We need a floor-standing electric pressure fryer for restaurants that sell breaded chicken, about 1,200 a year. One load is at least 5.5 kg of pieces in the kitchens' round basket, which is 330 mm across and weighs up to 10 kg full. Use no more than 40 L of oil, and keep its surface 100 mm below the rim with food in. From cold it should reach 180 °C within 45 minutes. Loose breading must not lie in hot oil and burn, and the cook has to be able to take it out. Used oil should run into a pan 200 mm high at the front, without tools. Give us at least 18 recipes on one key each, and somewhere on top for the basket hook and brush.

It cooks at 15 to 25 kPa of steam. If the normal way out clogs, it must stay under 40 kPa, and nothing that holds the lid may stay bent after that. Nobody should be able to open the lid by hand at cooking pressure. The steam must leave by itself at the end of a programme and in a power cut. Closing and locking should take under 100 N, and the open lid must stay up by itself. Oil must not be able to catch fire if a control part sticks, or if someone switches on with too little oil.

Space is tight: 600 mm wide, 900 mm deep with the lid locked, 1,050 mm deep and 1,600 mm high with it open, and the rim below 1 m. Keep it under 90 kg dry, so two people can shift it to clean behind. Sites have 208 V three-phase on a 50 A breaker. The cord is 23 mm thick, bends no tighter than a 92 mm radius, and arrives low at the rear left. Expect grease, steam and detergent every day.

# The design

**Oil, crumbs and heat**

The basket fixes the pot. At 330 mm across it needs a little room, so the pot's bore is 352 mm. Each millimetre of height then holds 0.097 L. I size for 6.4 kg of food to have a reserve, and engrave a lowest and a highest cold level in the wall, at about 32.4 and 34.8 L. The upper line is 690 mm above the floor. Heating by 160 K swells the oil by about 11%, or 40 mm, and the food adds some 63 mm. The surface ends near 793 mm, under a rim at 911 mm.

Crumbs need a place below the heat. A flat pot heated from below would fry them all day. So the heaters sit in the oil, and a 45° cone leads down to a narrow cold well, where the oil stays still. A fixed well would have its bottom more than 860 mm below the rim, out of arm's reach. I make it a loose collector that hangs in the cone's neck by a steel ring, sealed with an FKM O-ring, and is lifted out through the pot with the hook. The heater rings are set 24 mm toward the front, where their ends leave the pot, and the collector's seal still passes them with about 6 mm to spare. A loose 3 mm plate leads a little heat down, to discourage water from gathering there, but it is only a few watts.

For warm-up, 32 kg of oil takes 32 × 2.1 × 160 = 10.8 MJ. I want the controller to pulse the heaters half on, half off during warm-up, so that a bare heater can't race ahead of its cut-out. With 10.5 kW that is 5.25 kW on average, or 34 minutes plus the steel and the losses. With 7 kW it would be 51 minutes, too long. Three 3.5 kW flat heaters in delta draw 10,500 / (1.73 × 208) = 29 A. Each has about 523 cm² of surface, so 6.7 W/cm². I would have liked nearer 6.

**Holding the lid down**

The mouth is 372 mm across. At 33 kPa, with the relief valve blowing, the lid pushes up with 3.6 kN.

A handwheel and screw would hold that. But at 17.6 kPa the thrust is 1.9 kN, and an M24 screw then turns with about 0.2 × 1,918 × 0.024 = 9 N·m. That is 92 N on a 200 mm wheel, so a cook could open it under pressure. I choose a hinged arm whose handlebar slides 28 mm forward under a fixed nose. The lid spring lifts the bar into a 1.2 mm notch behind the nose, and pressure seats it harder. To push it back over the notch's 25° flank takes 959 × tan 25° = 447 N before friction.

At low pressure the slide can move. So its ramp pushes a small valve in the lid fully open within about 16 mm of travel, while the bar is still under the nose's lead-in.

Hinge and latch stand 234 mm either side of the pot's axis, so each takes 1.8 kN. The arm is two 6 × 42 mm bars. With the thrust as one force in the middle, the worst case, they see 120 MPa. The 12 mm handlebar sees 899 N × 17 mm, or 90 MPa. Three M10 studs at each end go through the deck into 4 mm brackets welded to the pot, so the thin deck doesn't carry the load alone.

Open, the arm leans 32° past upright and rests on the backsplash's lip, which has a square tube behind it. No counterbalance is then needed to keep it up.

**Letting steam out**

A spring valve can be screwed up; a weight can't. 141 g on a 10 mm seat lifts at 1.38 N / 78.5 mm² = 17.6 kPa. At full boil 10.5 kW makes 4.65 g/s of steam, and I estimate that the flow adds 3 kPa. Fresh food also boils on the oil's stored heat: each kelvin lost per minute adds 32 × 2.1 / 60 = 1.1 kW. A solenoid must pull to let the weight sit. Without current a 5.8 N spring lifts it off, so a power cut vents the pot. The steam goes through a muffler that catches condensate, and up a stack behind the backsplash. The relief valve, set to 30 kPa, has its own port and half-inch pipe, so a clogged vent can't block it.

**Stopping the heat**

Two contactors stand in series. The controller cycles one. The other is held in through a 220 °C limit with manual reset, so a stuck contactor doesn't keep the heat on. The limit's thin bulb stands 1 mm from the inner side of the top heater. In oil it reads the oil; when the level drops, it is bared with that heater and follows it.

**Making 1,200 a year**

Nearly everything is 304 stainless, for the grease and detergent. The cabinet is 1.5 mm sheet, lasered and folded, with bends of one thickness or more. The louvred rear panels are punched. The pot's shell is 3 mm, its rim and cone are 2 mm. The shell and the collector tube are rolled and seam-welded. Rim, cone, lid and muffler drum are spun, which asks for open shapes and wide radii but no press dies. The latch block is investment cast, then tapped; lid post, weight and lid valve are turned. The lid gasket is moulded silicone, with a 6 mm rib seated between steps in the lid and its inner plate, so that it can't creep out when oily. Heaters, ball valve, castors, switchgear, retaining clips and screws are bought.

The cord runs in a steel conduit of 100 mm bend radius, which bows round the hot cone to the terminals at the front. Front feet keep the fryer still when the handle is pulled; rear castors let it roll when tipped. Two bent brackets on the deck's front corners take hook and brush.

Assembly starts with the welded pot, which goes into the deck. Legs, sides and floor follow, and a leak test. Then come hinge and latch, heaters and insulation, drain, vent, switchgear and panels. The collector drops in, and the arm, built aside with its lid, is pinned on last.

**Check against the brief**

- Load, oil and basket: met, 6.4 kg, at most 34.8 L, 352 mm bore; a full basket on two lugs alone gives 49 N × 32 mm / 313 mm³ = 5 MPa. Freeboard: met, about 118 mm.
- Warm-up: to be tested; about 40 minutes expected.
- Crumbs: missed for taking them out safely; to be tested for how cool the collector's oil stays and whether water gathers in it. Draining leaves it full. It comes out with some 8 L of oil, and its plug hangs only 16 mm above the floor. Lifted from a full pot, it would pour hot oil on the floor. A shallower welded well with a loose crumb cup must replace it, drained at its floor by a flatter pipe that still ends above the 200 mm pan; how cool the well stays has to be tested.
- Drain: met for the oil above the collector's rim, missed for the 8 L below it. A quarter turn opens a 19 mm bore, and the spout's lower edge is some 240 mm up.
- Recipes: met, 20 keys. Hook and brush: met.
- Pressure: met where the weight lifts, at 17.6 kPa. About 21 at the heaters' full power, and 33 with the relief blowing, aren't shown for fresh food: its peak steam must be worked out, vent and relief valve sized for it, and the flow tested.
- Strength: met by sums for arm, handlebar and pot wall, not shown for the brackets' tops and the lid. The wall is worst at the foot of the brackets. At 33 kPa I estimate that a 2 mm wall would see up to 210 MPa, against 230 for the cold steel, and hot steel has less. At 180 °C it yields near 140, so the shell is 3 mm thick: about 210 × (2/3)² = 93 MPa in bending, for 3.4 kg more. It needs a hot proof load. Without help from the folds, 899 N × 33 mm beside a stud hole would put 247 MPa in a bracket's 4 mm top. That and the lid's 2.5 mm sheet, which lands on the arm bars, must be worked out, and thickened if they yield.
- Locked under pressure: missed. 447 N before friction is more than one hand gives, but a two-handed shove may reach it, and must be tried. A pin in the lid, pushed into the slide by the steam, must block it under pressure; its size has to be worked out. The lid turns freely on its post, so it must be keyed to the arm, or the pin can miss the slide.
- Open lid stays up: met, 32° past upright.
- Venting without power and at a programme's end: to be tested. The 5.8 N spring has 1.9 N of weight to lift, and I assume up to 3 N of seal friction.
- Hand force: to be tested; I expect 40 to 60 N to latch, and just under 50 N to bring the lid forward.
- Fire: missed for two faults at once, not shown for low oil alone, to be tested for a stuck part alone. With the heaters covered, the limit should cut in time even with a stuck contactor. With low oil I estimate up to 395 °C on the heater, against about 400 °C where fresh oil lights; used oil lights sooner. That margin is too thin to rely on, and needs the level switch below as well as a dry-start test. Switched on cold and drained, with a stuck contactor as well, it would reach about 470 °C, so that double fault isn't covered. A level switch in the limit's circuit must keep the heat off until oil covers the top heater; how it stays free in hot oil and breading has to be worked out.
- Size: met. 513 mm wide; 805 mm deep locked, 914 mm open; 1,438 mm high open; rim at 911 mm.
- Mass: about 80 kg estimated, to be weighed.
- Supply and cord: met, 29 A and a 100 mm bend.
- Grease, steam and detergent: to be tested. The limit's reset hole in the front panel would let them in, so a silicone plug closes it. It reaches 2 mm behind the panel, and stays clear of the reset button at 3.5 mm.

The model that follows still lacks three changes: the welded well with its crumb cup, the lock pin with the keyed lid, and the level switch. All three hold up its release, as do the sums still open above.

design.py (build123d, millimetres) builds the pieces and their assembly, and ends with product, the parts list, where each made piece names the folder of its shop programs. Its other words: bodies: what moves as one, the first standing still; joins: how the copies of a body hold; joints: a tree, each at 0 in the pose drawn; after: joints that move first; holds_by: the pair that keeps a setting, or hand, or load; stops: copies that meet at the end of a range; followers: pushed along until they touch; springs: their two ends; cables: drawn only; order: each copy with the way it comes from, and how far; show: about six seconds of the product at work; carries: the load of its use; yearly: how many are made in a year; spec: the ratings, loads, sizes and flows of such a product. Part 1 of 3:

FILE: design.py
"""Electric pressure fryer, 10.5 kW, with a cold-zone collector."""

from functools import cache
from math import copysign, cos, pi, radians, sin, tan

from build123d import *


# Cabinet. Heights are above the floor; the pot's axis is the middle of the deck.
T = 1.5
DECK_W, DECK_D, DECK_Z, SKIRT = 513, 680, 900, 48
SIDE_X, SIDE_Y = DECK_W / 2 - T, DECK_D / 2 - T
BOTTOM_Z, SIDE_TOP = 414, DECK_Z - 3.5
POST_X, RECESS, LAND_X, REAR_LAND_X = 209, 12.5, 178, 195
FLOOR_Y, FLOOR_H, FLOOR_HOLE = (-315, SIDE_Y - T), 20, 284
LEG_D, LEG_WALL, LEG_X, LEG_Y = 42.4, 2, 223, (-210, 280)
FOOT_H, PLUG_H, SPIGOT_D, SPIGOT_H = 8, 4, 38, 12
WHEEL_D, WHEEL_W, CASTOR_H = 100, 34, 108
CLEAR_M5, CLINCH_HOLE = 5.5, 6.4
BRACKET_X, BRACKET_Y, BRACKET_D, BRACKET_T, BRACKET_SCREW = 187, -282, 70, 2, (200, -248)
GUIDE_AT = (135, -295)
CORD_D = 23  # 4 x 10 mm2, which bends no tighter than R 92
CONDUIT_D, CONDUIT_X, CONDUIT_Y, CONDUIT_ANGLE, CONDUIT_R = 32, -230, (140, -245), 15, 100  # it bows round the pot's cone
CONDUIT_WALL, CONDUIT_TAIL, CONDUIT_SLOT = 1.5, [10, (45, CONDUIT_R), 64], (84, CONDUIT_D + 1)  # at the back it dips through a slot in the floor pan
CONDUIT_THREAD, GLAND_THREAD = 18, 14  # M32 x 1.5 conduit thread, EN 60423
CONDUIT_LIP = (30, 3)  # of the bush in each end; it passes the gland's thread
SPLASH_W, SPLASH_H, SPLASH_GAP, SPLASH_LEAN, SPLASH_POST = 511, 180, 14, 7, 25
REAR_X, REAR_ROWS, SKIRT_ROW = (68, 222), (445, 725), 866
REAR_W, REAR_Z, SPINE_W, GROMMET_Z = 182, (418, 850), 160, 750
LOUVRE, LOUVRE_PITCH, LOUVRES = (50, 10, 5), 35, 10

# Front panel and controller, as (x, height).
PANEL_W, PANEL_Z, LEDGE_W, LEDGE_D, LEDGE_LIP, LEDGE_FALL = 389, (418, 848), 410, 28, 8, 3
HEADER_W, HEADER_Z, PANEL_SEAL = 384, 826, (2 * LAND_X, 12, 2)
PANEL_SCREWS = [(s * 187.5, z) for s in (1, -1) for z in (430.5, 803)]
LAMPS, SWITCH_AT, RESET_AT = [(x, 770) for x in (-126, 0, 93)], (125, 770), (-126, 654)
CLIP_STUDS, PANEL_EARTH = [(-4, 423), (109, 423)], (-84, 438)
CONTROL_AT, BEZEL, BEZEL_WINDOW, BEZEL_SCREWS = (44, 647), (250, 140, 14), (211, 112), [(-114, 0), (114, 0)]
KEYPAD, KEYPAD_SEAT, DISPLAY, DISPLAY_Y, PANE = (204, 107), 2, (102, 19.5), 39, (108, 25, 1.5)
CHANNEL_KEY, FUNCTION_KEY = (14.5, 12), (19, 17)
CHANNEL_KEYS = [((k - 4.5) * 17.6, y) for y in (7, -8.5) for k in range(10)]
FUNCTION_KEYS = [((k - 3.5) * 22.3, -43) for k in range(8)]
CHANNEL_LEDS = [(x, y + (8.5 if y > 0 else -8.5)) for x, y in CHANNEL_KEYS]
BOARD, STANDOFF_H = (206, 110, 1.6), 10
STANDOFFS = [(x, y) for x in (-96, 96) for y in (-47, 47)] + [(0, -27), (0, 23.5)]
KEY_PLATE_H, BEZEL_SPACER = BEZEL[2] - T - KEYPAD_SEAT, (10, 6, BEZEL[2] - T)

# Pot and collector.
POT_R, POT_T, RIM_R, RIM_H, THROAT_R, MOUTH_H, MOUTH_ANGLE, DECK_HOLE = 176, 2, 209, 11, 182.5, 14, 15, 404
SHELL_Z, SHELL_T = (480, 870), 3  # thicker than rim and cone, as the brackets pull on it
SEAT_Z, NECK_R, NECK_H, SEAT_R = 363, 100, 17, 92.5
COLLECTOR_D, COLLECTOR_Z, BASE_H, COCK_AT, BOSS_D, BOSS_H = 180, 48, 19, (-36, -60), 20, 10
RING_D, RING_H, RING_GROOVE, RING_CORD = 198.6, 25, (188.4, 5, 13), 7  # groove: diameter, from, to. The fat cord takes up the scatter of the spun neck
LOOP, LOOP_D = [45, (180, 20), 45], 6
STUD_Y, STUDS_X, POT_BRACKET_W, POT_BRACKET_H, POT_BRACKET_T = 234, (-35, 0, 35), 140, 120, 4
HEATER_Z, PROBE_Z, PORT_X, HEATER_R, HEATER_Y, COMB_Y = (522, 555, 588), 618, 22, 135, -24, -55
BASKET_Z, COMB_L, LUG_L, LUG_ANGLE = 635, 40, 32, 65
FILL_Z, FILL_ARC, FILL_LINE = (665, 690), 24, (0.5, 0.3)  # the least and the most cold oil, engraved in the rear wall
HEATER_W, HEATER_H = 8, 24
BULB_D, BULB_GAP, BULB_ANGLE, BULB_ARC, BULB_CLIPS = 3, 1, 45, 36, (-10, 10)  # the limit's thin bulb stands beside the top heater, out of its plume
BULB_R = HEATER_R - (HEATER_W + BULB_D) / 2 - BULB_GAP
PORT_PLATE, PORT_AT, PORT_BORE, PORT_RECESS = (75, 125, 8), (-170, 570), 14.5, (20, 2)
PORTS = [(s * PORT_X, z) for z in (*HEATER_Z, PROBE_Z) for s in (-1, 1)]
PIPE_D, PIPE_WALL, PIPE_PITCH, PIPE_THREAD, PIPE_R = 26.9, 2.6, 1.814, 14.5, 45
R_3_4, R_1_2 = 26.441, 20.955  # ISO 7-1 taper threads, sealed with tape; drawn parallel
DRAIN_R, DRAIN_RUNS, VALVE_L = 116, (18, 28), 64  # the drain's sill is level with the collector's rim
DRAIN_LEAN, SPOUT_RUNS = 25, (58, 28)

# Arm, measured forward from the pivot and up from it with the lid shut.
PIVOT_H, OPEN = 48, 122
BLOCK, BLOCK_GASKET, PIN_D, PIN_L, PIN_HOLE = (122, 30, 57), 2, 12, 158, 12.2
ARM_X, ARM_T, ARM_L, ARM_LOW, ARM_HIGH = 68, 6, 503, -15, 27
HINGE_GASKET_T, STOP_HOLE = 2.5, 20.5  # squeezed down to the washers in its holes
CLIP_X, BUSH_D, BUSH_FLANGE = ARM_X + ARM_T + 0.3, 16, (24, 6.3)
ROD_D, RODS = 8, [(35, 10), (390, -9)]
BAR_U, GUIDE_U, BAR_V, TRAVEL = 441, 330, 9, 28
GRIP_X, GRIP_L, GRIP_D, GRIP_END, GRIP_SOCKET, GRIP_WEB = 75, 106, 24, 20, 48, 5
SLIDE_X, SLIDE_T, PAD, WINDOW_U, RAMP_ANGLE, RAMP_L = ARM_X - 0.5, 3, (522, 582), 415, 35, 20
DETENT_D, DETENT = 6, 0.75  # the valve's stem drops so far into a hole of the slide, and keeps it back
LATCH_W, LATCH_H, LATCH_Y, LATCH_WALL, LATCH_BASE = 108, 75, (-271, -215), 9, 12
NOSE_Z = PIVOT_H + BAR_V + PIN_D / 2 + 0.2  # the handlebar passes under it with the arm level
LEAD_L, LEAD_ANGLE, NOTCH, NOTCH_ANGLE = 15, 20, 1.2, 25
BRIDGE_V, BRIDGE_T = 8, 4

# Lid, in heights above the deck with the lid shut.
LID_R, LID_T, PLATE_R, PLATE_Z, DISH, GASKET_H = 187, 2.5, 181, -6.5, 20, 13
LID_Z, FLOAT, RIB_SQUEEZE, SHOULDER_Z = 25.5, 5, 0.8, 7
RIB_R, RIB_W, STEP_R, STEP_H = 166, 6, (174, 178), 3  # the gasket's rib is seated between the plate's step and a step in the lid
SEAT_H, POST_THREAD, POST_D, POST_NECK, POST_BORE, STEM_D = 11, 30, 32, 16, 16, 8
VALVE_GAP, VALVE_LIFT, VALVE_HEAD, VALVE_TAIL = 2.6, 2.3, (26, 4.5), 12
RETAINER, RETAINER_T, RETAINER_RING = (48, 32, 32), 2.5, (60, 6)
SLEEVE_FLANGE, SLEEVE_RECESS, LID_NUT = (45, 2.5), (25, 5.5), (70, 6)
CLIP_Z = PIVOT_H + BRIDGE_V + BRIDGE_T
VALVE_Z = SEAT_H - VALVE_GAP - VALVE_LIFT  # top of the valve's head, as the slide holds it open
RETAINER_Z = DISH - RETAINER_RING[1] - RETAINER[2]

LID_SPRING = (3, 42, 3, 52, PIVOT_H + BRIDGE_V - SLEEVE_FLANGE[1] - LID_Z - LID_T)
VALVE_SPRING = (1.4, 17, 4, 28, VALVE_Z - VALVE_HEAD[1] - RETAINER_Z - RETAINER_T)
LIFTER_SPRING = (0.9, 11.5, 8, 29, 19.3)  # 5.8 N: it lifts 1.9 N of weight and 3 N of seal friction, and leaves the solenoid 6.9 N to pull

# Vent, in heights above the vent tube. 141 g on a 10 mm seat lifts at 17.6 kPa; tube and exhaust add 3 kPa at full boil.
VENT_Z, VENT_TUBE, VENT_BLOCK, VENT_SPAN, VENT_SPACER = 835, (16, 1), 60, (-42, 63), 2
CUP_D, CUP_Z, ORIFICE, OUTLET_Z, OUTLET_DEPTH, VENT_BOLTS = 34, 14, 10, 19, (12, 18), [(-18, -20), (18, -20)]
WEIGHT_D, WEIGHT_STEM, WEIGHT_H, WEIGHT_KNOB, WEIGHT_LIFT = 33, 16, 17, 10, 3
LIFTER_D, LIFTER_Y, LIFTER_STOP, LIFTER_END, LIFTER_STROKE = 8, 12, -12, -52, 5
LIFTER_ROD, LIFTER_GROOVE = 7.8, (5.4, 8, 10.15)  # groove: diameter, from, to
TUBE_LEAD, LIFTER_LEAD = (1.6, 20), (1, 30)  # length and angle of the lead-ins for their O-rings
SOLENOID_D, SOLENOID_L, COVER_T, COVER_SCREWS = 32, 70, 4, [(-25, 0), (25, 0)]
MUFFLER_R, MUFFLER_D, MUFFLER_T, MUFFLER_Z, STACK_ANGLE, INLET_ANGLE = 100, 50, 1.2, 585, 24, 45
MUFFLER_SCREWS = [(-REAR_X[0], REAR_ROWS[0]), (REAR_X[0], REAR_ROWS[0]), (REAR_X[0], REAR_ROWS[1])]  # none behind the stack
STACK_D, STACK_LEAN, STACK_RUN = 25, 6, 400  # it leans past the splash rail, and ends above the backsplash
EXHAUST_D, EXHAUST_R, EXHAUST_X = 18, 36, VENT_BLOCK / 2 + 11
VENT_Y = SIDE_Y + VENT_SPACER + VENT_BLOCK / 2
INLET_X = (MUFFLER_R + 27) * sin(radians(INLET_ANGLE)) + EXHAUST_R * (1 - cos(radians(INLET_ANGLE)))
INLET_Z = (MUFFLER_R + 27) * cos(radians(INLET_ANGLE)) + EXHAUST_R * sin(radians(INLET_ANGLE))
EXHAUST = [INLET_X - EXHAUST_R - EXHAUST_X, (90, EXHAUST_R), VENT_Z + OUTLET_Z - EXHAUST_R - MUFFLER_Z - INLET_Z, (INLET_ANGLE, EXHAUST_R), 30]

# The safety valve has a port and a half-inch pipe of its own, which drains back into the pot.
RELIEF_D, RELIEF_Z, RELIEF_ANGLE, RELIEF_CORNER, RELIEF_RISE, RELIEF_RUN = 21.3, 850, -40, 235, 7, 185

# Switchgear on the bulkhead: place, size, and terminals in a lower and an upper row.
BULKHEAD_Y, BULKHEAD_Z, BULKHEAD_EARTHS = -236.5, (440, 790), [(-168, 520), (-55, 470)]
UNITS = {"Terminal block": ((-125, 480), (70, 40, 35), 3), "Safety contactor": ((-125, 570), (67, 64, 50), 4), "Contactor": ((115, 530), (67, 64, 50), 4),
         "High limit": (RESET_AT, (40, 44, 60), 1), "Fuse block": ((-126, 730), (40, 44, 30), 2), "Power supply": ((112, 665), (99, 82, 30), 2)}
UNIT_SCREWS = [(x + s * (size[0] / 2 + 7), z) for (x, z), size, _ in UNITS.values() for s in (-1, 1)]
BOARD_PLUGS = {"supply": (90, -29, "VH", 2), "coil": (-82, -29, "VH", 3), "vent": (-46, -29, "VH", 4), "probe": (63, 47, "XH", 2), "lamps": (-72, 47, "XH", 6)}  # place, series and poles: no two alike
PLUG_PITCH = {"VH": 3.96, "XH": 2.5}

# Frames. Upright faces have z outward and y up.
FRONT = Location(Plane.XZ.offset(SIDE_Y - RECESS + T))
BULKHEAD = Location(Plane.XZ.offset(-BULKHEAD_Y))
REAR = Rot(0, 0, 180) * Location(Plane.XZ.offset(SIDE_Y))
CONTROL = FRONT * Pos(*CONTROL_AT)
ARM = Pos(0, STUD_Y, DECK_Z + PIVOT_H) * Rot(-OPEN, 0, 0)
LID = ARM * Pos(0, -STUD_Y, -PIVOT_H)
VENT = Pos(0, VENT_Y, VENT_Z)
MUFFLER = REAR * Pos(0, MUFFLER_Z, T)
FLIP = Rot(180, 0, 0)
BASE = (Align.CENTER, Align.CENTER, Align.MIN)
HALF = sin(radians(45))
DRAIN_START = (0, -DRAIN_R - POT_T * HALF, SEAT_Z + NECK_H + DRAIN_R - NECK_R - POT_T * HALF)


def elbow(start, corner, heading, r, run):
    """A tube from start that turns at the corner toward heading, and ends run beyond it. Gives its frame and its steps."""
    first, heading = Vector(corner) - Vector(start), Vector(heading)
    angle = first.get_angle(heading)
    tangent = r * tan(radians(angle / 2))
    return Location(Plane(start, x_dir=first, z_dir=first.cross(heading))), [first.length - tangent, (round(angle, 2), r), run - tangent]


def far_end(steps):
    """Where a tube with one bend ends, with z outward."""
    first, (angle, r), last = steps
    return Pos(first, r) * Rot(0, 0, angle) * Pos(last, -r) * Rot(0, 90, 0)


def polar(r, angle):
    return r * sin(radians(angle)), r * cos(radians(angle))


# Bent tubes
SLANT, STEEP = (Vector(0, *polar(-1, angle)) for angle in (45, DRAIN_LEAN))
DRAIN_BEND = Vector(DRAIN_START) + SLANT * DRAIN_RUNS[0]
FROM_POT, DRAIN_PIPE = elbow(DRAIN_START, DRAIN_BEND, STEEP, PIPE_R, DRAIN_RUNS[1])
DRAIN = Pos(DRAIN_BEND) * Rot(-DRAIN_LEAN, 0, 0) * Pos(0, 0, PIPE_THREAD - DRAIN_RUNS[1] - VALVE_L / 2)
SPOUT_BEND = DRAIN.position + STEEP * (VALVE_L / 2 - PIPE_THREAD + SPOUT_RUNS[0])
TO_SPOUT, SPOUT = elbow(SPOUT_BEND + SLANT * SPOUT_RUNS[1], SPOUT_BEND, -STEEP, PIPE_R, SPOUT_RUNS[0])
CONDUIT_RUNS = [abs(y) / cos(radians(CONDUIT_ANGLE)) for y in CONDUIT_Y]
CONDUIT_BOW = Vector(CONDUIT_X, 0, BOTTOM_Z + T + CONDUIT_D / 2)
CONDUIT_WAYS = [Vector(*polar(1, angle)) for angle in (CONDUIT_ANGLE, 180 - CONDUIT_ANGLE)]
CONDUIT_ENDS = [CONDUIT_BOW + heading * run for heading, run in zip(CONDUIT_WAYS, CONDUIT_RUNS)]
TO_CONDUIT, CONDUIT = elbow(CONDUIT_ENDS[1], CONDUIT_BOW, CONDUIT_WAYS[0], CONDUIT_R, CONDUIT_RUNS[0])
TO_TAIL = far_end(CONDUIT) * Rot(0, -90, 0) * Rot(90, 0, 0)
TAIL_END = TO_TAIL * far_end(CONDUIT_TAIL)
GLAND, MOUTH = TO_CONDUIT * TAIL_END, TO_CONDUIT * Rot(0, -90, 0)
RELIEF_BEND, RELIEF_WAY = Vector(*polar(RELIEF_CORNER, RELIEF_ANGLE), RELIEF_Z), Vector(0, *polar(1, 90 - RELIEF_RISE))
TO_RELIEF, RELIEF = elbow((*polar(POT_R + SHELL_T, RELIEF_ANGLE), RELIEF_Z), RELIEF_BEND, RELIEF_WAY, PIPE_R, RELIEF_RUN)
RELIEF_END = Location(Plane(RELIEF_BEND + RELIEF_WAY * RELIEF_RUN, x_dir=(-1, 0, 0), z_dir=RELIEF_WAY))
STACK_START, STACK_BEND = ((x, VENT_Y, MUFFLER_Z + z) for x, z in (polar(r, STACK_ANGLE) for r in (MUFFLER_R - 3, MUFFLER_R + 47)))
TO_STACK, STACK = elbow(STACK_START, STACK_BEND, (0, *polar(1, STACK_LEAN)), 2 * STACK_D, STACK_RUN)


def outline(*points):
    """A polygon in the open sketch; a third number rounds that corner."""
    Polygon(*[p[:2] for p in points], align=None)
    for x, y, r in (p for p in points if len(p) == 3):
        fillet(vertices().sort_by_distance((x, y, 0))[0], r)


def folded(points, t, r=None):
    """The section of a sheet t thick that lies left of the line through the points, with bends of inner radius r."""
    corners, r, near, far = [Vector(*p) for p in points], r or t, [], []
    ways = [(b - a).normalized() for a, b in zip(corners, corners[1:])]
    for p, a, b in zip(corners, ways[:1] + ways, ways + ways[-1:]):
        q, turn = p + Vector(0, 0, 1).cross(a + b) * t / (1 + a.dot(b)), a.cross(b).Z
        radii = [(), ()] if a is b else [(r + t,), (r,)] if turn > 0 else [(r,), (r + t,)]
        near.append((p.X, p.Y, *radii[0]))
        far.append((q.X, q.Y, *radii[1]))
    outline(*near, *far[::-1])


def tray(w, d, h):
    """A sheet with its face on z = 0 and four flanges folded down, relieved and corner to corner."""
    shell = Box(w, d, h, align=(Align.CENTER, Align.CENTER, Align.MAX), mode=Mode.PRIVATE)
    add(shell.fillet(2 * T, shell.edges().group_by(Axis.Z)[-1]))
    room = Solid.make_box(w - 2 * T, d - 2 * T, h, Plane((T - w / 2, T - d / 2, -T - h)))
    add(room.fillet(T, room.edges().group_by(Axis.Z)[-1]), mode=Mode.SUBTRACT)
    with GridLocations(w, d, 2, 2):
        Box(6 * T, 6 * T, 6 * T, mode=Mode.SUBTRACT)
        Box(2 * T + 0.4, 2 * T + 0.4, 2 * h, mode=Mode.SUBTRACT)


def holes(d, *points, on=Plane.XY, depth=None):
    with Locations(on), Locations(*points):
        Hole(d / 2, depth)


def cut(size, *points, z=0):
    """Boxes of the size (x, y, z) taken away about the points."""
    with Locations(*[(*p, z)[:3] for p in points]):
        Box(*size, mode=Mode.SUBTRACT)


def pads(size, r, points, z0, z1, mode=Mode.ADD):
    """Rounded rectangles about the points, from z0 to z1."""
    with BuildSketch(Plane.XY.offset(z0)) as s, Locations(*points):
        RectangleRounded(*size[:2], r)
    extrude(s.sketch, z1 - z0, mode=mode)


def rounds(*steps, mode=Mode.ADD):
    """Cylinders on the z axis, each as diameter, from, to."""
    for d, z0, z1 in steps:
        with Locations((0, 0, z0)):
            Cylinder(d / 2, z1 - z0, align=BASE, mode=mode)


def hexagon(af, z0, z1):
    with BuildSketch(Plane.XY.offset(z0)) as s:
        RegularPolygon(af / 2, 6, major_radius=False)
    extrude(s.sketch, z1 - z0)


@cache
def make_ring(d, bore, h):
    """A length of tube or rod, a washer or the room of a coil spring."""
    with BuildPart() as p:
        rounds((d, 0, h))
        if bore:
            Hole(bore / 2)
    return p.part


def make_bent(steps, d, wall=0, square=False):
    """Tube or wire that starts along x: straight lengths, and bends (angle toward y, radius)."""
    with BuildPart() as p:
        with BuildLine():
            run = Line((0, 0), (steps[0], 0))
            for step in steps[1:]:
                run = JernArc(run @ 1, run % 1, step[1], step[0]) if isinstance(step, tuple) else Line(run @ 1, run @ 1 + (run % 1) * step)
        with BuildSketch(Plane.YZ):
            RectangleRounded(d, d, 2 * wall) if square else Circle(d / 2)
            if wall:
                offset(amount=-wall, mode=Mode.SUBTRACT)
        sweep()
    return p.part


def make_pipe(steps, d, major):
    """Its far end is threaded."""
    with BuildPart() as p:
        add(make_bent(steps, d, PIPE_WALL))
        with Locations(far_end(steps) * Pos(0, 0, -PIPE_THREAD)):
            add(make_ring(2 * d, major, 2 * PIPE_THREAD), mode=Mode.SUBTRACT)
    return p.part


def make_spun(profile, t, r):
    with BuildPart() as p:
        with BuildSketch(Plane.XZ):
            folded(profile, t, r)
        revolve(axis=Axis.Z)
    return p.part


@cache
def make_turned(*profile):
    with BuildPart() as p:
        with BuildSketch(Plane.XZ):
            outline(*profile)
        revolve(axis=Axis.Z)
    return p.part


# Cabinet


def make_deck():
    # Its corners are welded shut and ground with the cabinet; they are drawn as folded
    with BuildPart() as p:
        tray(DECK_W, DECK_D, SKIRT)
        holes(DECK_HOLE, (0, 0))
        holes(11, *[(x, s * STUD_Y) for x in STUDS_X for s in (-1, 1)])
        holes(CLINCH_HOLE, *[(s * BRACKET_SCREW[0], BRACKET_SCREW[1]) for s in (-1, 1)])
        holes(7, *[(s * REAR_X[1], SKIRT_ROW - DECK_Z) for s in (-1, 1)], on=REAR, depth=5)
        with BuildSketch(Plane.XZ.offset(-DECK_D / 2)), Locations((RELIEF_BEND.X, RELIEF_Z + (SIDE_Y - RELIEF_BEND.Y) * tan(radians(RELIEF_RISE)) - DECK_Z - 15)):
            SlotCenterToCenter(30, RELIEF_D + 0.7, rotation=90)
        extrude(amount=T, mode=Mode.SUBTRACT)
    return p.part

def make_side(hand=1):
    land = RECESS - SIDE_Y
    with BuildPart() as p:
        with BuildSketch():
            folded([(LAND_X, land), (POST_X - RECESS, land), (POST_X, -SIDE_Y), (SIDE_X, -SIDE_Y), (SIDE_X, SIDE_Y), (REAR_LAND_X, SIDE_Y)], T)
        extrude(amount=SIDE_TOP - BOTTOM_Z)
        holes(CLINCH_HOLE, *[(x, z - BOTTOM_Z) for x, z in PANEL_SCREWS[:2]], on=FRONT, depth=5)
        holes(CLINCH_HOLE, *[(-REAR_X[1], z - BOTTOM_Z) for z in (*REAR_ROWS, SKIRT_ROW)], on=REAR, depth=5)
        if hand < 0:
            mirror(about=Plane.YZ, mode=Mode.REPLACE)
    return p.part


def make_floor_pan():
    """Drawn flanges down; it is fitted upside down."""
    middle, slot = sum(FLOOR_Y) / 2, CONDUIT_ENDS[0] + CONDUIT_WAYS[0] * (CONDUIT_TAIL[0] + CONDUIT_SLOT[0] / 2)
    with BuildPart() as p:
        tray(2 * (SIDE_X - T), FLOOR_Y[1] - FLOOR_Y[0], FLOOR_H)
        holes(FLOOR_HOLE, (0, middle))
        holes(LEG_D + 0.3, *[(s * LEG_X, middle - y) for s in (-1, 1) for y in LEG_Y])
        with BuildSketch(), Locations((slot.X, middle - slot.Y)):
            SlotOverall(*CONDUIT_SLOT, rotation=90 + CONDUIT_ANGLE)
        extrude(amount=-T, mode=Mode.SUBTRACT)
    return p.part

def make_conduit():
    """It starts at the bulkhead. The gland screws onto its tail, so that the cord goes in straight."""
    with BuildPart() as p:
        add(make_bent(CONDUIT, CONDUIT_D, CONDUIT_WALL))
        with Locations(TO_TAIL):
            add(make_bent(CONDUIT_TAIL, CONDUIT_D, CONDUIT_WALL))
    return p.part


def make_bulkhead():
    w, (z0, z1) = SIDE_X - T, BULKHEAD_Z
    with BuildPart() as p:
        with BuildSketch(Plane.XZ.offset(-z1)):
            folded([(-w, 20), (-w, -T), (w, -T), (w, 20)], T)
        extrude(amount=z1 - z0)
        pads((96, PROBE_Z - HEATER_Z[0] + 50), 10, [(0, (PROBE_Z + HEATER_Z[0]) / 2)], -T, 0, Mode.SUBTRACT)
        pads((CONDUIT_D + 8, 20), 4, [(CONDUIT_ENDS[1].X - 2, z0)], -T, 0, Mode.SUBTRACT)
        holes(CLINCH_HOLE, *UNIT_SCREWS)
        holes(5, *BULKHEAD_EARTHS)
    return p.part


def make_spine():
    """The upright in the middle of the back, which carries vent and muffler."""
    w = SPINE_W / 2
    with BuildPart() as p:
        with BuildSketch(Plane.XZ.offset(-SIDE_TOP)):
            folded([(w, -15), (w, 0), (-w, 0), (-w, -15)], T)
        extrude(amount=SIDE_TOP - BOTTOM_Z)
        cut((8 * T, 2 * FLOOR_H + 6, 40), (-w, BOTTOM_Z), (w, BOTTOM_Z))
        holes(CLINCH_HOLE, *[(s * REAR_X[0], z) for s in (-1, 1) for z in REAR_ROWS], *[(x, VENT_Z + z) for x, z in VENT_BOLTS])
        holes(VENT_TUBE[0] + 2, (0, VENT_Z))
        holes(14, (0, GROMMET_Z))
    return p.part


def make_header():
    """Closes the cabinet above the front panel, and backs its seal."""
    with BuildPart() as p:
        with BuildSketch(Plane.YZ):
            folded([(DECK_Z - T, 0), (HEADER_Z, 0), (HEADER_Z, -15)], T)
        extrude(amount=HEADER_W / 2, both=True)
    return p.part


def make_panel_seal():
    with BuildPart() as p:
        Box(*PANEL_SEAL, align=BASE)
    return p.part


def make_front_panel():
    """Its ledge falls toward the front, and sheds what runs off the deck."""
    z0, z1 = PANEL_Z
    with BuildPart() as p:
        with BuildSketch(Plane.YZ):
            folded([(z0, -T), (z1, -T), (z1 - LEDGE_FALL, LEDGE_D), (z1 - LEDGE_FALL - LEDGE_LIP, LEDGE_D)], T)
        extrude(amount=LEDGE_W / 2, both=True)
        cut((LEDGE_W - PANEL_W, 2 * (z1 - z0) + 2, 2 * RECESS), (-LEDGE_W / 2, z1), (LEDGE_W / 2, z1))
        pads((BOARD[0] + 6, BOARD[1] + 6), 4, [CONTROL_AT], -T, 0, Mode.SUBTRACT)
        holes(CLINCH_HOLE, *[(CONTROL_AT[0] + x, CONTROL_AT[1]) for x, _ in BEZEL_SCREWS])
        holes(6, *PANEL_SCREWS)
        holes(10.2, *LAMPS)
        holes(12.2, SWITCH_AT)
        holes(4, RESET_AT)
        holes(3, *CLIP_STUDS)
        holes(5, PANEL_EARTH)
    return p.part


REAR_HOLES = [(s * (REAR_X[1] - REAR_X[0]) / 2, z - sum(REAR_Z) / 2) for s in (-1, 1) for z in REAR_ROWS]


@cache
def make_rear_panel():
    l, w, h = LOUVRE
    with BuildPart() as p:
        Box(REAR_W, REAR_Z[1] - REAR_Z[0], T, align=BASE)
        holes(7, *REAR_HOLES)
        hood = Wedge(l, h, w, h, w, l - h, w, rotation=(90, 0, 0), mode=Mode.PRIVATE)
        with GridLocations(0, LOUVRE_PITCH, 1, LOUVRES):
            add(hood.moved(Pos(0, 0, T + h / 2)))
            add(hood.moved(Pos(0, 0, h / 2)), mode=Mode.SUBTRACT)
    return p.part


def make_backsplash():
    """Its origin is the deck's rear edge. The open arm rests on its lip."""
    lean, back = tan(radians(SPLASH_LEAN)), radians(OPEN - 90)
    lip = STUD_Y + (ARM_HIGH + 2 * T + (SPLASH_H - 2 * T - PIVOT_H) * sin(back)) / cos(back) - 2 * T - DECK_D / 2
    with BuildPart() as p:
        with BuildSketch(Plane.YZ):
            folded([(SPLASH_GAP * lean, SPLASH_GAP), (SPLASH_H * lean, SPLASH_H), (lip, SPLASH_H), (lip, SPLASH_H - 7)], T)
        extrude(amount=SPLASH_W / 2, both=True)
    return p.part


POST_Z = REAR_ROWS[1] - 20
POST_PATH = [DECK_Z - POST_Z - (75 + SPLASH_POST / 2) * tan(radians(SPLASH_LEAN / 2)), (SPLASH_LEAN, 75), 171]
POST_HOLES = [REAR_ROWS[1] - POST_Z, SKIRT_ROW - POST_Z]


@cache
def make_splash_post():
    with BuildPart() as p:
        add(make_bent(POST_PATH, SPLASH_POST, T, square=True))
        holes(6, *[(x, 0) for x in POST_HOLES], on=Plane.XZ)
        holes(11, *[(x, 0) for x in POST_HOLES], on=Plane.XZ.offset(-SPLASH_POST / 2), depth=5)  # the screws clamp the inner wall only
    return p.part


RAIL_L, RAIL_H = 2 * REAR_X[1] - SPLASH_POST, 163  # backs the lip on which the open arm lands


def make_splash_rail():
    return make_bent([RAIL_L], SPLASH_POST, T, square=True)


def make_post_cap():
    """Shuts a corner post from below."""
    front, land, side = T - SIDE_Y + 0.2, RECESS + T - SIDE_Y + 0.2, SIDE_X - T - 0.2
    with BuildPart() as p:
        with BuildSketch():
            outline((LAND_X, land), (POST_X - RECESS + 0.8, land), (POST_X + 0.8, front, 2), (side, front, 2), (side, FLOOR_Y[0]), (LAND_X, FLOOR_Y[0]))
        extrude(amount=T / 2, both=True)
    return p.part


def make_deck_bracket(hand=1):
    with BuildPart() as p:
        with BuildSketch(Plane.XZ):
            folded([(0, 40), (0, 0), (30, 0), (68, 6)], BRACKET_T)
        extrude(amount=-BRACKET_D)
        with BuildSketch(Plane.YZ):
            outline((0, -1), (0, 46, 6), (BRACKET_D, 11), (BRACKET_D, -1))
        extrude(amount=70, mode=Mode.INTERSECT)
        holes(CLEAR_M5, (BRACKET_SCREW[0] - BRACKET_X, BRACKET_SCREW[1] - BRACKET_Y))
        if hand < 0:
            mirror(about=Plane.YZ, mode=Mode.REPLACE)
    return p.part


def make_trolley_guide():
    with BuildPart() as p:
        with BuildSketch(Plane.XZ):
            folded([(0, -45), (0, 0), (-20, 0)], T)
        extrude(amount=-50)
        with BuildSketch(Plane.YZ):
            outline((0, 0), (0, -44, 2), (50, -10), (50, 0))
        extrude(amount=-20, mode=Mode.INTERSECT)
    return p.part


FRONT_LEG_L, REAR_LEG_L = DECK_Z - T - FOOT_H, DECK_Z - T - CASTOR_H - PLUG_H  # they run up to the deck


def make_leg(length):
    return make_ring(LEG_D, LEG_D - 2 * LEG_WALL, length)


def make_foot():
    r, top = SPIGOT_D / 2, FOOT_H + SPIGOT_H
    return make_turned((0, 0), (LEG_D / 2, 0, 7), (LEG_D / 2, FOOT_H), (r, FOOT_H), (r, top - 1), (r - 1, top), (0, top))


def make_leg_plug():
    r, top = SPIGOT_D / 2, PLUG_H + SPIGOT_H
    return make_turned((6, 0), (LEG_D / 2, 0), (LEG_D / 2, PLUG_H), (r, PLUG_H), (r, top - 1), (r - 1, top), (6, top))  # M12 castor stem


# Pot

MOUTH_R, LEDGE_Z = THROAT_R + MOUTH_H * tan(radians(MOUTH_ANGLE)), SHELL_Z[1] + POT_T - DECK_Z
RIM = [(RIM_R, 0), (RIM_R, RIM_H), (MOUTH_R, RIM_H), (THROAT_R, RIM_H - MOUTH_H), (THROAT_R, LEDGE_Z), (POT_R, LEDGE_Z)]
CONE = [(POT_R, SHELL_Z[0] - SEAT_Z), (POT_R, NECK_H + POT_R - NECK_R), (NECK_R, NECK_H), (NECK_R, 0), (SEAT_R, 0)]
COLLECTOR_BASE = [(COLLECTOR_D / 2 + 0.1, BASE_H - T), (COLLECTOR_D / 2 + 0.1, 0), (0, 0)]
TUBE_Z = COLLECTOR_Z + 5
PORT_WINDOW = (PORT_PLATE[0] + 0.9, PORT_PLATE[1] + 0.4)


def wall_y(x, r=POT_R):
    """Where a wall of radius r stands at x."""
    return (r * r - x * x) ** 0.5


def make_shell(r, t, h):
    """A rolled tube with its butt seam on +x."""
    with BuildPart() as p:
        add(make_ring(2 * r, 2 * (r - t), h))
        cut((4 * t, 0.2, 2 * h), (r, 0))
    return p.part


def make_pot_shell():
    with BuildPart() as p:
        add(make_shell(POT_R + SHELL_T, SHELL_T, SHELL_Z[1] - SHELL_Z[0]))
        cut((PORT_WINDOW[0], 30, PORT_WINDOW[1]), (0, -POT_R), z=PORT_AT[1] - SHELL_Z[0])
        x, y = polar(POT_R + SHELL_T / 2, RELIEF_ANGLE)
        holes(RELIEF_D - 2 * PIPE_WALL, (0, 0), on=Plane((x, y, RELIEF_Z - SHELL_Z[0]), z_dir=(x, y, 0)), depth=10)
        holes(VENT_TUBE[0] + 0.2, (0, VENT_Z - SHELL_Z[0]), on=Plane.XZ.offset(-POT_R), depth=10)
        with BuildSketch(Plane.YZ.rotated((0, 0, -FILL_ARC / 2))), Locations(*[(POT_R, z - SHELL_Z[0]) for z in FILL_Z]):
            Rectangle(2 * FILL_LINE[1], FILL_LINE[0])
        revolve(axis=Axis.Z, revolution_arc=FILL_ARC, mode=Mode.SUBTRACT)
    return p.part


def make_pot_rim():
    return make_spun(RIM, POT_T, 2 * POT_T)


DRAIN_HOLE = Plane(Vector(DRAIN_START) - (0, 0, SEAT_Z), x_dir=(1, 0, 0), z_dir=(0, -1, -1))


def make_pot_cone():
    with BuildPart() as p:
        add(make_spun(CONE, POT_T, 2 * POT_T))
        holes(21, (0, 0), on=DRAIN_HOLE, depth=10)
    return p.part


@cache
def make_pot_bracket():
    """Its origin is the middle stud, at the deck's underside."""
    w, low = POT_BRACKET_W / 2, -POT_BRACKET_H
    pot = wall_y(w - POT_BRACKET_T, POT_R + SHELL_T) - STUD_Y
    with BuildPart() as p:
        with BuildSketch(Plane.XZ):
            folded([(w, low), (w, 0), (-w, 0), (-w, low)], POT_BRACKET_T)
        extrude(amount=80, both=True)
        with BuildSketch(Plane.YZ):
            outline((-28, 0), (-28, -12), (pot, -42), (pot, low), (pot + 16, low), (28, -30), (28, 0))
        extrude(amount=w, both=True, mode=Mode.INTERSECT)
        holes(11, *[(x, 0) for x in STUDS_X])
    return p.part


def make_port_plate():
    """Its origin is the middle of the face in the oil, on which the heaters seal. Probe and limit gland screw in from outside."""
    ports = [(x, z - PORT_AT[1]) for x, z in PORTS]
    with BuildPart() as p:
        Box(*PORT_PLATE, align=BASE)
        holes(PORT_BORE, *ports[:6])
        holes(PORT_RECESS[0], *ports[:6], depth=PORT_RECESS[1])
        holes(14, *ports[6:])  # M14 x 1.5
    return p.part


@cache
def make_heater_comb():
    """Guides the heaters, and carries the basket above them. Its origin is on the pot's wall, level with the lowest heater."""
    top = BASKET_Z - HEATER_Z[0]
    with BuildPart() as p:
        with BuildSketch():
            outline((0, -20), (0, top), (-COMB_L, top, 3), (-COMB_L, -20, 3))
        extrude(amount=3)
        pads((24, 25), 2, [(-COMB_L, z - HEATER_Z[0]) for z in HEATER_Z], 0, 3, Mode.SUBTRACT)
    return p.part


def make_basket_lug():
    with BuildPart() as p:
        with BuildSketch():
            outline((0, 0), (-LUG_L, 0, 3), (-LUG_L, -10, 3), (0, -25))
        extrude(amount=3)
    return p.part


def make_collector_tube():
    return make_shell(COLLECTOR_D / 2, T, SEAT_Z + RING_H - TUBE_Z)


def make_collector_base():
    with BuildPart() as p:
        add(make_spun(COLLECTOR_BASE, T, 2 * T))
        holes(12, COCK_AT)
    return p.part


def make_collector_ring():
    r, bore, (groove, z0, z1) = RING_D / 2, COLLECTOR_D / 2 + 0.15, RING_GROOVE
    return make_turned((bore, 0), (r - 3.5, 0), (r, 3.5), (r, z0), (groove / 2, z0), (groove / 2, z1), (r, z1), (r, RING_H - 1), (r - 1, RING_H), (bore, RING_H))


def make_cock_boss():
    r = BOSS_D / 2
    return make_turned((5, 0), (r, 0), (r, BOSS_H - 1), (r - 1, BOSS_H), (5, BOSS_H))  # M10


def make_heat_plate():
    """Hangs by its shoulders on the collector's ring."""
    right = [(70, -290, 10), (COLLECTOR_D / 2 - 4, 0), (NECK_R - 2, 0), (NECK_R - 2, 20, 5), (25, 110, 10)]
    with BuildPart() as p:
        with BuildSketch():
            outline(*right, *[(-x, *rest) for x, *rest in right[::-1]])
        extrude(amount=1.5, both=True)
        holes(25, (0, 85))
    return p.part


# Hinge and latch


def make_hinge_block():
    with BuildPart() as p:
        Box(*BLOCK, align=BASE)
        fillet(p.edges().filter_by(Axis.X).group_by(Axis.Z)[-1], 5)
        holes(PIN_HOLE, (0, PIVOT_H - BLOCK_GASKET), on=Plane.YZ)
        holes(10, *[(x, 0) for x in STUDS_X], depth=16)  # M10
        holes(8.5, *[(x, 0) for x in STUDS_X], depth=21)
    return p.part


def make_hinge_gasket():
    with BuildPart() as p:
        pads(BLOCK, 1, [(0, 0)], 0, HINGE_GASKET_T)
        holes(STOP_HOLE, *[(x, 0) for x in STUDS_X])
    return p.part


def make_latch_block(tapped=True):
    """Its origin is the middle stud. The lead-in draws the handlebar down against the lid spring, and it rises into the notch behind the nose."""
    front, rear = (y + STUD_Y for y in LATCH_Y)
    web, nose, roof = front + LATCH_WALL, rear - LEAD_L, NOSE_Z + NOTCH
    with BuildPart() as p:
        with BuildSketch(Plane.YZ):
            outline((front, 0), (rear, 0), (rear, LATCH_BASE, 2), (web, LATCH_BASE, 4), (web, roof, 4), (nose - NOTCH / tan(radians(NOTCH_ANGLE)), roof, 3),
                    (nose, NOSE_Z, 1), (rear, NOSE_Z + LEAD_L * tan(radians(LEAD_ANGLE)), 1), (rear, LATCH_H, 3), (front, LATCH_H, 8))
        extrude(amount=LATCH_W / 2, both=True)
        if tapped:
            holes(10, *[(x, 0) for x in STUDS_X], depth=LATCH_BASE)  # M10
    return p.part


def make_lock_plate():
    with BuildPart() as p:
        pads((94, 28), 3, [(0, 0)], 0, 2)
        holes(10.5, (0, 0))
        cut((19.2, 16.5, 6), (STUDS_X[0], 0), (STUDS_X[2], 0))  # traps M10 nuts
    return p.part


def make_pin():
    r, end = PIN_D / 2, PIN_L / 2
    half = [(r, CLIP_X - 0.05), (4.5, CLIP_X - 0.05), (4.5, CLIP_X + 1.25), (r, CLIP_X + 1.25), (r, end - 0.5), (r - 0.5, end), (0, end)]  # DIN 6799 9
    return make_turned(*half, *[(x, -z) for x, z in half[::-1]])


def make_pivot_bush():
    (flange, thick), r, bore = BUSH_FLANGE, BUSH_D / 2 - 0.1, PIN_HOLE / 2
    return make_turned((bore, -thick), (flange / 2, -thick), (flange / 2, 0), (r, 0), (r, ARM_T - 0.5), (r - 0.5, ARM_T), (bore, ARM_T))


def make_arm_bar():
    with BuildPart() as p:
        with BuildSketch():
            outline((-17, ARM_LOW, 10), (ARM_L, ARM_LOW, 4), (ARM_L, ARM_HIGH, 4), (-17, ARM_HIGH, 16))
            Circle(BUSH_D / 2, mode=Mode.SUBTRACT)
            with Locations(*[(u + TRAVEL / 2, BAR_V) for u in (GUIDE_U, BAR_U)]):
                SlotOverall(TRAVEL + PIN_D + 0.1, PIN_D + 0.6, mode=Mode.SUBTRACT)
        extrude(amount=ARM_T / 2, both=True)
    return p.part


def make_cross_rod():
    return make_ring(ROD_D, 0, 2 * ARM_X)


def make_bridge():
    with BuildPart() as p:
        Box(2 * ARM_X, 60, BRIDGE_T, align=BASE)
        Hole(POST_THREAD / 2 + 0.15)
    return p.part


def make_slide():
    """A channel in the arm's frame: its flanges reach past the latch block, and its web runs out in a tongue whose ramp opens the lid valve."""
    w, under, tail, knee = SLIDE_X, ARM_HIGH - SLIDE_T, GUIDE_U - 18, STUD_Y - 12
    with BuildPart() as p:
        with BuildSketch(Plane.XZ.offset(tail)):
            folded([(w, -4), (w, ARM_HIGH), (-w, ARM_HIGH), (-w, -4)], SLIDE_T)
        extrude(amount=PAD[1] - tail)
        cut((2 * w, PAD[1] - WINDOW_U, 16), (0, -(PAD[1] + WINDOW_U) / 2), z=ARM_HIGH)
        with BuildSketch(Plane.YZ):
            folded([(-tail, under), (-knee, under), (RAMP_L - knee, under + RAMP_L * tan(radians(RAMP_ANGLE)))], SLIDE_T)
        extrude(amount=25, both=True)
        with BuildSketch(Plane.YZ):
            outline((-BAR_U - 20, -4), (-PAD[0] + 10, 7), (-PAD[1], 7), (-PAD[1], -4))
        extrude(amount=w, both=True, mode=Mode.SUBTRACT)
        holes(PIN_HOLE, (-GUIDE_U, BAR_V), (-BAR_U, BAR_V), on=Plane.YZ)
        holes(DETENT_D, (0, -STUD_Y))
    return p.part


def make_pull_pad():
    with BuildPart() as p:
        Box(2 * (SLIDE_X - SLIDE_T), PAD[1] - PAD[0], SLIDE_T, align=BASE)
    return p.part


HANDLEBAR_L = 2 * (GRIP_X + GRIP_SOCKET)


def make_handlebar():
    r, end = PIN_D / 2, HANDLEBAR_L / 2
    half = [(r, end - 0.5), (r - 0.5, end), (3, end), (3, end - 14), (2.5, end - 14), (2.5, end - 18), (0, end - 18)]  # M6
    return make_turned(*half, *[(x, -z) for x, z in half[::-1]])

@cache
def make_grip():
    r, seat = GRIP_END / 2, GRIP_SOCKET + GRIP_WEB
    with BuildPart() as p:
        with BuildSketch(Plane.XZ):
            with BuildLine():
                for end in (0, GRIP_L):
                    TangentArc((GRIP_D / 2, GRIP_L / 2), (r, end), tangent=(-0.7, end - GRIP_L / 2))
                Polyline((r, GRIP_L), (6.5, GRIP_L), (5.5, seat), (3.3, seat), (3.4, GRIP_SOCKET), (PIN_HOLE / 2, GRIP_SOCKET), (PIN_HOLE / 2 + 0.4, 0), (r, 0))
            make_face()
            fillet(vertices().group_by(Axis.Y)[-1].sort_by(Axis.X)[-1], 1.5)
        revolve(axis=Axis.Z)
    return p.part


# Lid

LID_PROFILE = [(POST_D / 2 + 0.2, LID_Z), (146, LID_Z), (158, GASKET_H + STEP_H), (STEP_R[0], GASKET_H + STEP_H), (STEP_R[1], GASKET_H), (LID_R, GASKET_H)]
PLATE_PROFILE = [(POST_THREAD / 2 + 0.2, DISH), (38, DISH), (160, PLATE_Z + 4.5), (165, PLATE_Z), (PLATE_R, PLATE_Z)]


def make_lid():
    return make_spun(LID_PROFILE, LID_T, 2 * LID_T)


def make_lid_plate():
    return make_spun(PLATE_PROFILE, T, 2 * T)

def make_lid_gasket():
    """60 Shore A. The plate squeezes its inner rib into the lid's step, which keeps it there when hot and oily. Its shoulder lands on the pot's mouth.
    Steam presses the skirt outward, and its lip stays in the mouth when the lid has risen 8."""
    foot, top, web, lip = PLATE_Z + T - RIB_SQUEEZE, GASKET_H + RIB_SQUEEZE, GASKET_H - 3.5, PLATE_Z + 2
    return make_turned((RIB_R, foot), (RIB_R + RIB_W, foot), (RIB_R + RIB_W + 0.5, web), (181.5, web), (182, lip), (185, lip), (185.6, SHOULDER_Z - 1), (187.5, SHOULDER_Z), (187, top),
                       (STEP_R[1], top, 3 * LID_T), (STEP_R[0], top + STEP_H, 2 * LID_T), (RIB_R, top + STEP_H))


POST_TOP, BORE_TOP, STEAM_HOLE = CLIP_Z + 4.5, LID_Z + 18, (10, 37)


def make_lid_post():
    thread, neck, under, shoulder = POST_THREAD / 2, POST_NECK / 2, DISH + T, LID_Z + 21
    with BuildPart() as p:
        add(make_turned((POST_BORE / 2, SEAT_H), (thread - 1, SEAT_H), (thread, SEAT_H + 1), (thread, under - 3), (thread - 1.2, under - 3), (thread - 1.2, under),  # M30 x 1.5
                        (25, under), (25, LID_Z), (POST_D / 2, LID_Z), (POST_D / 2, shoulder), (neck, shoulder),
                        (neck, CLIP_Z - 0.1), (7.6, CLIP_Z - 0.1), (7.6, CLIP_Z + 1), (neck, CLIP_Z + 1), (neck, POST_TOP - 0.5), (neck - 0.5, POST_TOP),  # DIN 471 16
                        (STEM_D / 2 + 0.1, POST_TOP), (STEM_D / 2 + 0.1, BORE_TOP), (POST_BORE / 2, BORE_TOP)))
        holes(STEAM_HOLE[0], (0, STEAM_HOLE[1]), on=Plane.XZ)
    return p.part


def make_lid_sleeve():
    """Cages the lid spring on the post, so that the lid comes off the arm as one piece. Its origin is the bridge's underside."""
    (flange, thick), (recess, deep), r, bore = SLEEVE_FLANGE, SLEEVE_RECESS, POST_THREAD / 2, POST_NECK / 2 + 0.1
    top = BRIDGE_T + deep
    return make_turned((bore, -thick), (flange / 2, -thick), (flange / 2, 0), (r, 0), (r, top - 1), (r - 1, top), (recess / 2, top), (recess / 2, BRIDGE_T), (bore, BRIDGE_T))  # M30 x 1.5


def make_lid_nut():
    """Knurled, for the fingers."""
    (d, h), bore = LID_NUT, POST_THREAD / 2
    return make_turned((bore, 0), (d / 2, 0), (d / 2, h - 0.5), (d / 2 - 0.5, h), (bore, h))  # M30 x 1.5


VALVE_TOP, VALVE_END = PIVOT_H + ARM_HIGH - SLIDE_T + DETENT - VALVE_Z, RETAINER_Z - 3 - VALVE_Z


def make_lid_valve():
    """Its origin is the top of its head, on which the O-ring lies."""
    (head, thick), r, tail = VALVE_HEAD, STEM_D / 2, VALVE_TAIL / 2
    return make_turned((0, VALVE_END), (tail - 1, VALVE_END), (tail, VALVE_END + 1), (tail, -thick), (head / 2, -thick), (head / 2, 0),
                       (7, 0), (7, 3.2), (7.7, 3.2), (7.7, 4), (r, 7), (r, VALVE_TOP, 3), (0, VALVE_TOP))


def make_retainer():
    w, d, h = RETAINER
    with BuildPart() as p:
        with BuildSketch(Plane.XZ):
            folded([(-w / 2, h), (-w / 2, 0), (w / 2, 0), (w / 2, h)], RETAINER_T, 4)
        extrude(amount=d / 2, both=True)
        Hole(VALVE_TAIL / 2 + 0.3)
    return p.part


def make_retainer_ring():
    (d, h), bore = RETAINER_RING, POST_THREAD / 2
    return make_turned((bore, 0), (d / 2 - 0.5, 0), (d / 2, 0.5), (d / 2, h), (bore, h))  # M30 x 1.5


def make_spring(wire, outer, coils, free, fitted):
    return make_ring(outer, outer - 2 * wire, fitted)


# Vent

VENT_TUBE_L = VENT_Y - VENT_BLOCK / 2 + 12 - POT_R
VENT_RECESS, CAP_RECESS, WEEP = (20, 3.4), (40, 1.6), (5, -25)
LIFTER_TOP = CUP_Z + WEIGHT_STEM + WEIGHT_LIFT
MUFFLER_PROFILE = [(MUFFLER_R, 0), (MUFFLER_R, MUFFLER_D), (0, MUFFLER_D)]
MUFFLER_PORTS = [(STACK_ANGLE, STACK_D), (-INLET_ANGLE, EXHAUST_D), (180, 12)]
PORT_Z = VENT_Y - DECK_D / 2 - 2
LIFTER_MOUTH = LIFTER_D + 2 * LIFTER_LEAD[0] * tan(radians(LIFTER_LEAD[1]))


def make_vent_tube():
    (d, wall), (lead, angle), end = VENT_TUBE, TUBE_LEAD, VENT_TUBE_L
    return make_turned((d / 2 - wall, 0), (d / 2, 0), (d / 2, end - lead), (d / 2 - lead * tan(radians(angle)), end), (d / 2 - wall, end))


def make_vent_block():
    z0, z1 = VENT_SPAN
    face, side = Plane.XZ.offset(VENT_BLOCK / 2), Plane.YZ.offset(-VENT_BLOCK / 2)
    with BuildPart() as p:
        with Locations((0, 0, z0)):
            Box(VENT_BLOCK, VENT_BLOCK, z1 - z0, align=BASE)
        rounds((CAP_RECESS[0], z1 - CAP_RECESS[1], z1), (CUP_D, CUP_Z, z1), (ORIFICE, 0, CUP_Z), mode=Mode.SUBTRACT)
        with Locations((0, LIFTER_Y)):
            rounds((16, z0, z0 + 13), (14, z0, LIFTER_STOP), (LIFTER_D, z0, CUP_Z), mode=Mode.SUBTRACT)  # M16 solenoid nose
        with Locations((0, LIFTER_Y, LIFTER_STOP)):
            Cone(LIFTER_MOUTH / 2, LIFTER_D / 2, LIFTER_LEAD[0], align=BASE, mode=Mode.SUBTRACT)
        holes(VENT_TUBE[0] + 0.5, (0, 0), on=face, depth=(VENT_BLOCK + ORIFICE) / 2 + 1)
        holes(VENT_RECESS[0], (0, 0), on=face, depth=VENT_RECESS[1])
        holes(CLEAR_M5, *VENT_BOLTS, on=face)
        for d, depth in zip((R_1_2, 19), OUTLET_DEPTH):  # G 1/2, so low that it drains the cup
            holes(d, (0, OUTLET_Z), on=side, depth=depth)
        holes(WEEP[0], (0, WEEP[1]), on=Plane.XZ.offset(-VENT_BLOCK / 2), depth=VENT_BLOCK / 2 - LIFTER_Y)
        for d, depth in ((4, 9), (3.3, 12)):  # M4
            holes(d, *COVER_SCREWS, on=Plane.XY.offset(z1), depth=depth)
    return p.part


def make_vent_spacer():
    with BuildPart() as p:
        pads((VENT_BLOCK, 50), 2, [(0, -11)], 0, VENT_SPACER)
        holes(VENT_TUBE[0] + 0.4, (0, 0))
        holes(6, *VENT_BOLTS)
    return p.part


def make_vent_housing():
    w = VENT_BLOCK / 2 + 4
    with BuildPart() as p:
        with BuildSketch(Plane.XZ.offset(13)):
            folded([(w, 1 - VENT_BLOCK), (w, T), (-w, T), (-w, 1 - VENT_BLOCK)], T)
        extrude(amount=90)
        holes(6, *VENT_BOLTS)
        holes(WEEP[0] + 3, (0, WEEP[1]))
    return p.part


def make_weight():
    """Its origin is where its cone meets the seat."""
    r, top = WEIGHT_D / 2, WEIGHT_STEM + WEIGHT_H
    return make_turned((0, -2), (ORIFICE / 2 - 2, -2), (ORIFICE / 2 + 2, 2), (ORIFICE / 2 + 2, WEIGHT_STEM), (r, WEIGHT_STEM), (r, top - 0.5), (r - 0.5, top),
                       (5, top), (5, top + WEIGHT_KNOB - 1), (4, top + WEIGHT_KNOB), (0, top + WEIGHT_KNOB))


def make_vent_cap():
    with BuildPart() as p:
        pads((VENT_BLOCK, VENT_BLOCK), 2, [(0, 0)], 0, COVER_T)
        holes(4.5, *COVER_SCREWS)
    return p.part


def make_lifter():
    r, rod, clip, (groove, z0, z1) = LIFTER_D / 2, LIFTER_ROD / 2, LIFTER_STOP - 0.75, LIFTER_GROOVE
    return make_turned((0, LIFTER_END), (r - 1, LIFTER_END), (r, LIFTER_END + 1), (r, clip), (3, clip), (3, clip + 0.8), (rod, clip + 0.8),  # M8, set in the plunger with thread lock; DIN 6799 6
                       (rod, z0), (groove / 2, z0), (groove / 2, z1), (rod, z1), (rod, LIFTER_TOP - 0.5), (rod - 0.5, LIFTER_TOP), (0, LIFTER_TOP))


def muffler_port(angle):
    way = Vector(-sin(radians(angle)), cos(radians(angle)))
    return Plane(way * MUFFLER_R + (0, 0, PORT_Z), x_dir=(0, 0, 1), z_dir=way)


def make_muffler_drum():
    with BuildPart() as p:
        add(make_spun(MUFFLER_PROFILE, MUFFLER_T, 4))
        for angle, d in MUFFLER_PORTS:
            holes(d, (0, 0), on=muffler_port(angle), depth=10)
    return p.part


def make_muffler_back():
    with BuildPart() as p:
        with BuildSketch():
            Circle(MUFFLER_R + 3)
            for x, z in MUFFLER_SCREWS:
                SlotCenterPoint((x, (z - MUFFLER_Z) / 2), (x, z - MUFFLER_Z), 22)
        extrude(amount=2)
        holes(9, *[(x, z - MUFFLER_Z) for x, z in MUFFLER_SCREWS])
    return p.part


# Controller


def make_bezel():
    with BuildPart() as p:
        tray(*BEZEL)
        pads(BEZEL_WINDOW, 1, [(0, 0)], -T, 0, Mode.SUBTRACT)
        holes(CLEAR_M5, *BEZEL_SCREWS)
    return p.part


def make_key_plate():
    h = BEZEL[1] / 2 - 2 * T - 0.5
    with BuildPart() as p:
        with BuildSketch(Plane.YZ):
            folded([(h, -KEY_PLATE_H), (h, 0), (-h, 0), (-h, -KEY_PLATE_H)], T)
        extrude(amount=BEZEL[0] / 2 - 3 * T, both=True)
        pads(DISPLAY, 1, [(0, DISPLAY_Y)], -T, 0, Mode.SUBTRACT)
        holes(7, *CHANNEL_KEYS, *FUNCTION_KEYS)
        holes(4, *CHANNEL_LEDS)
        holes(4.2, *STANDOFFS)
        pads((24, BEZEL_SPACER[0] + 0.6), 5, [(x + copysign(6.7, x), y) for x, y in BEZEL_SCREWS], -T, 0, Mode.SUBTRACT)
    return p.part
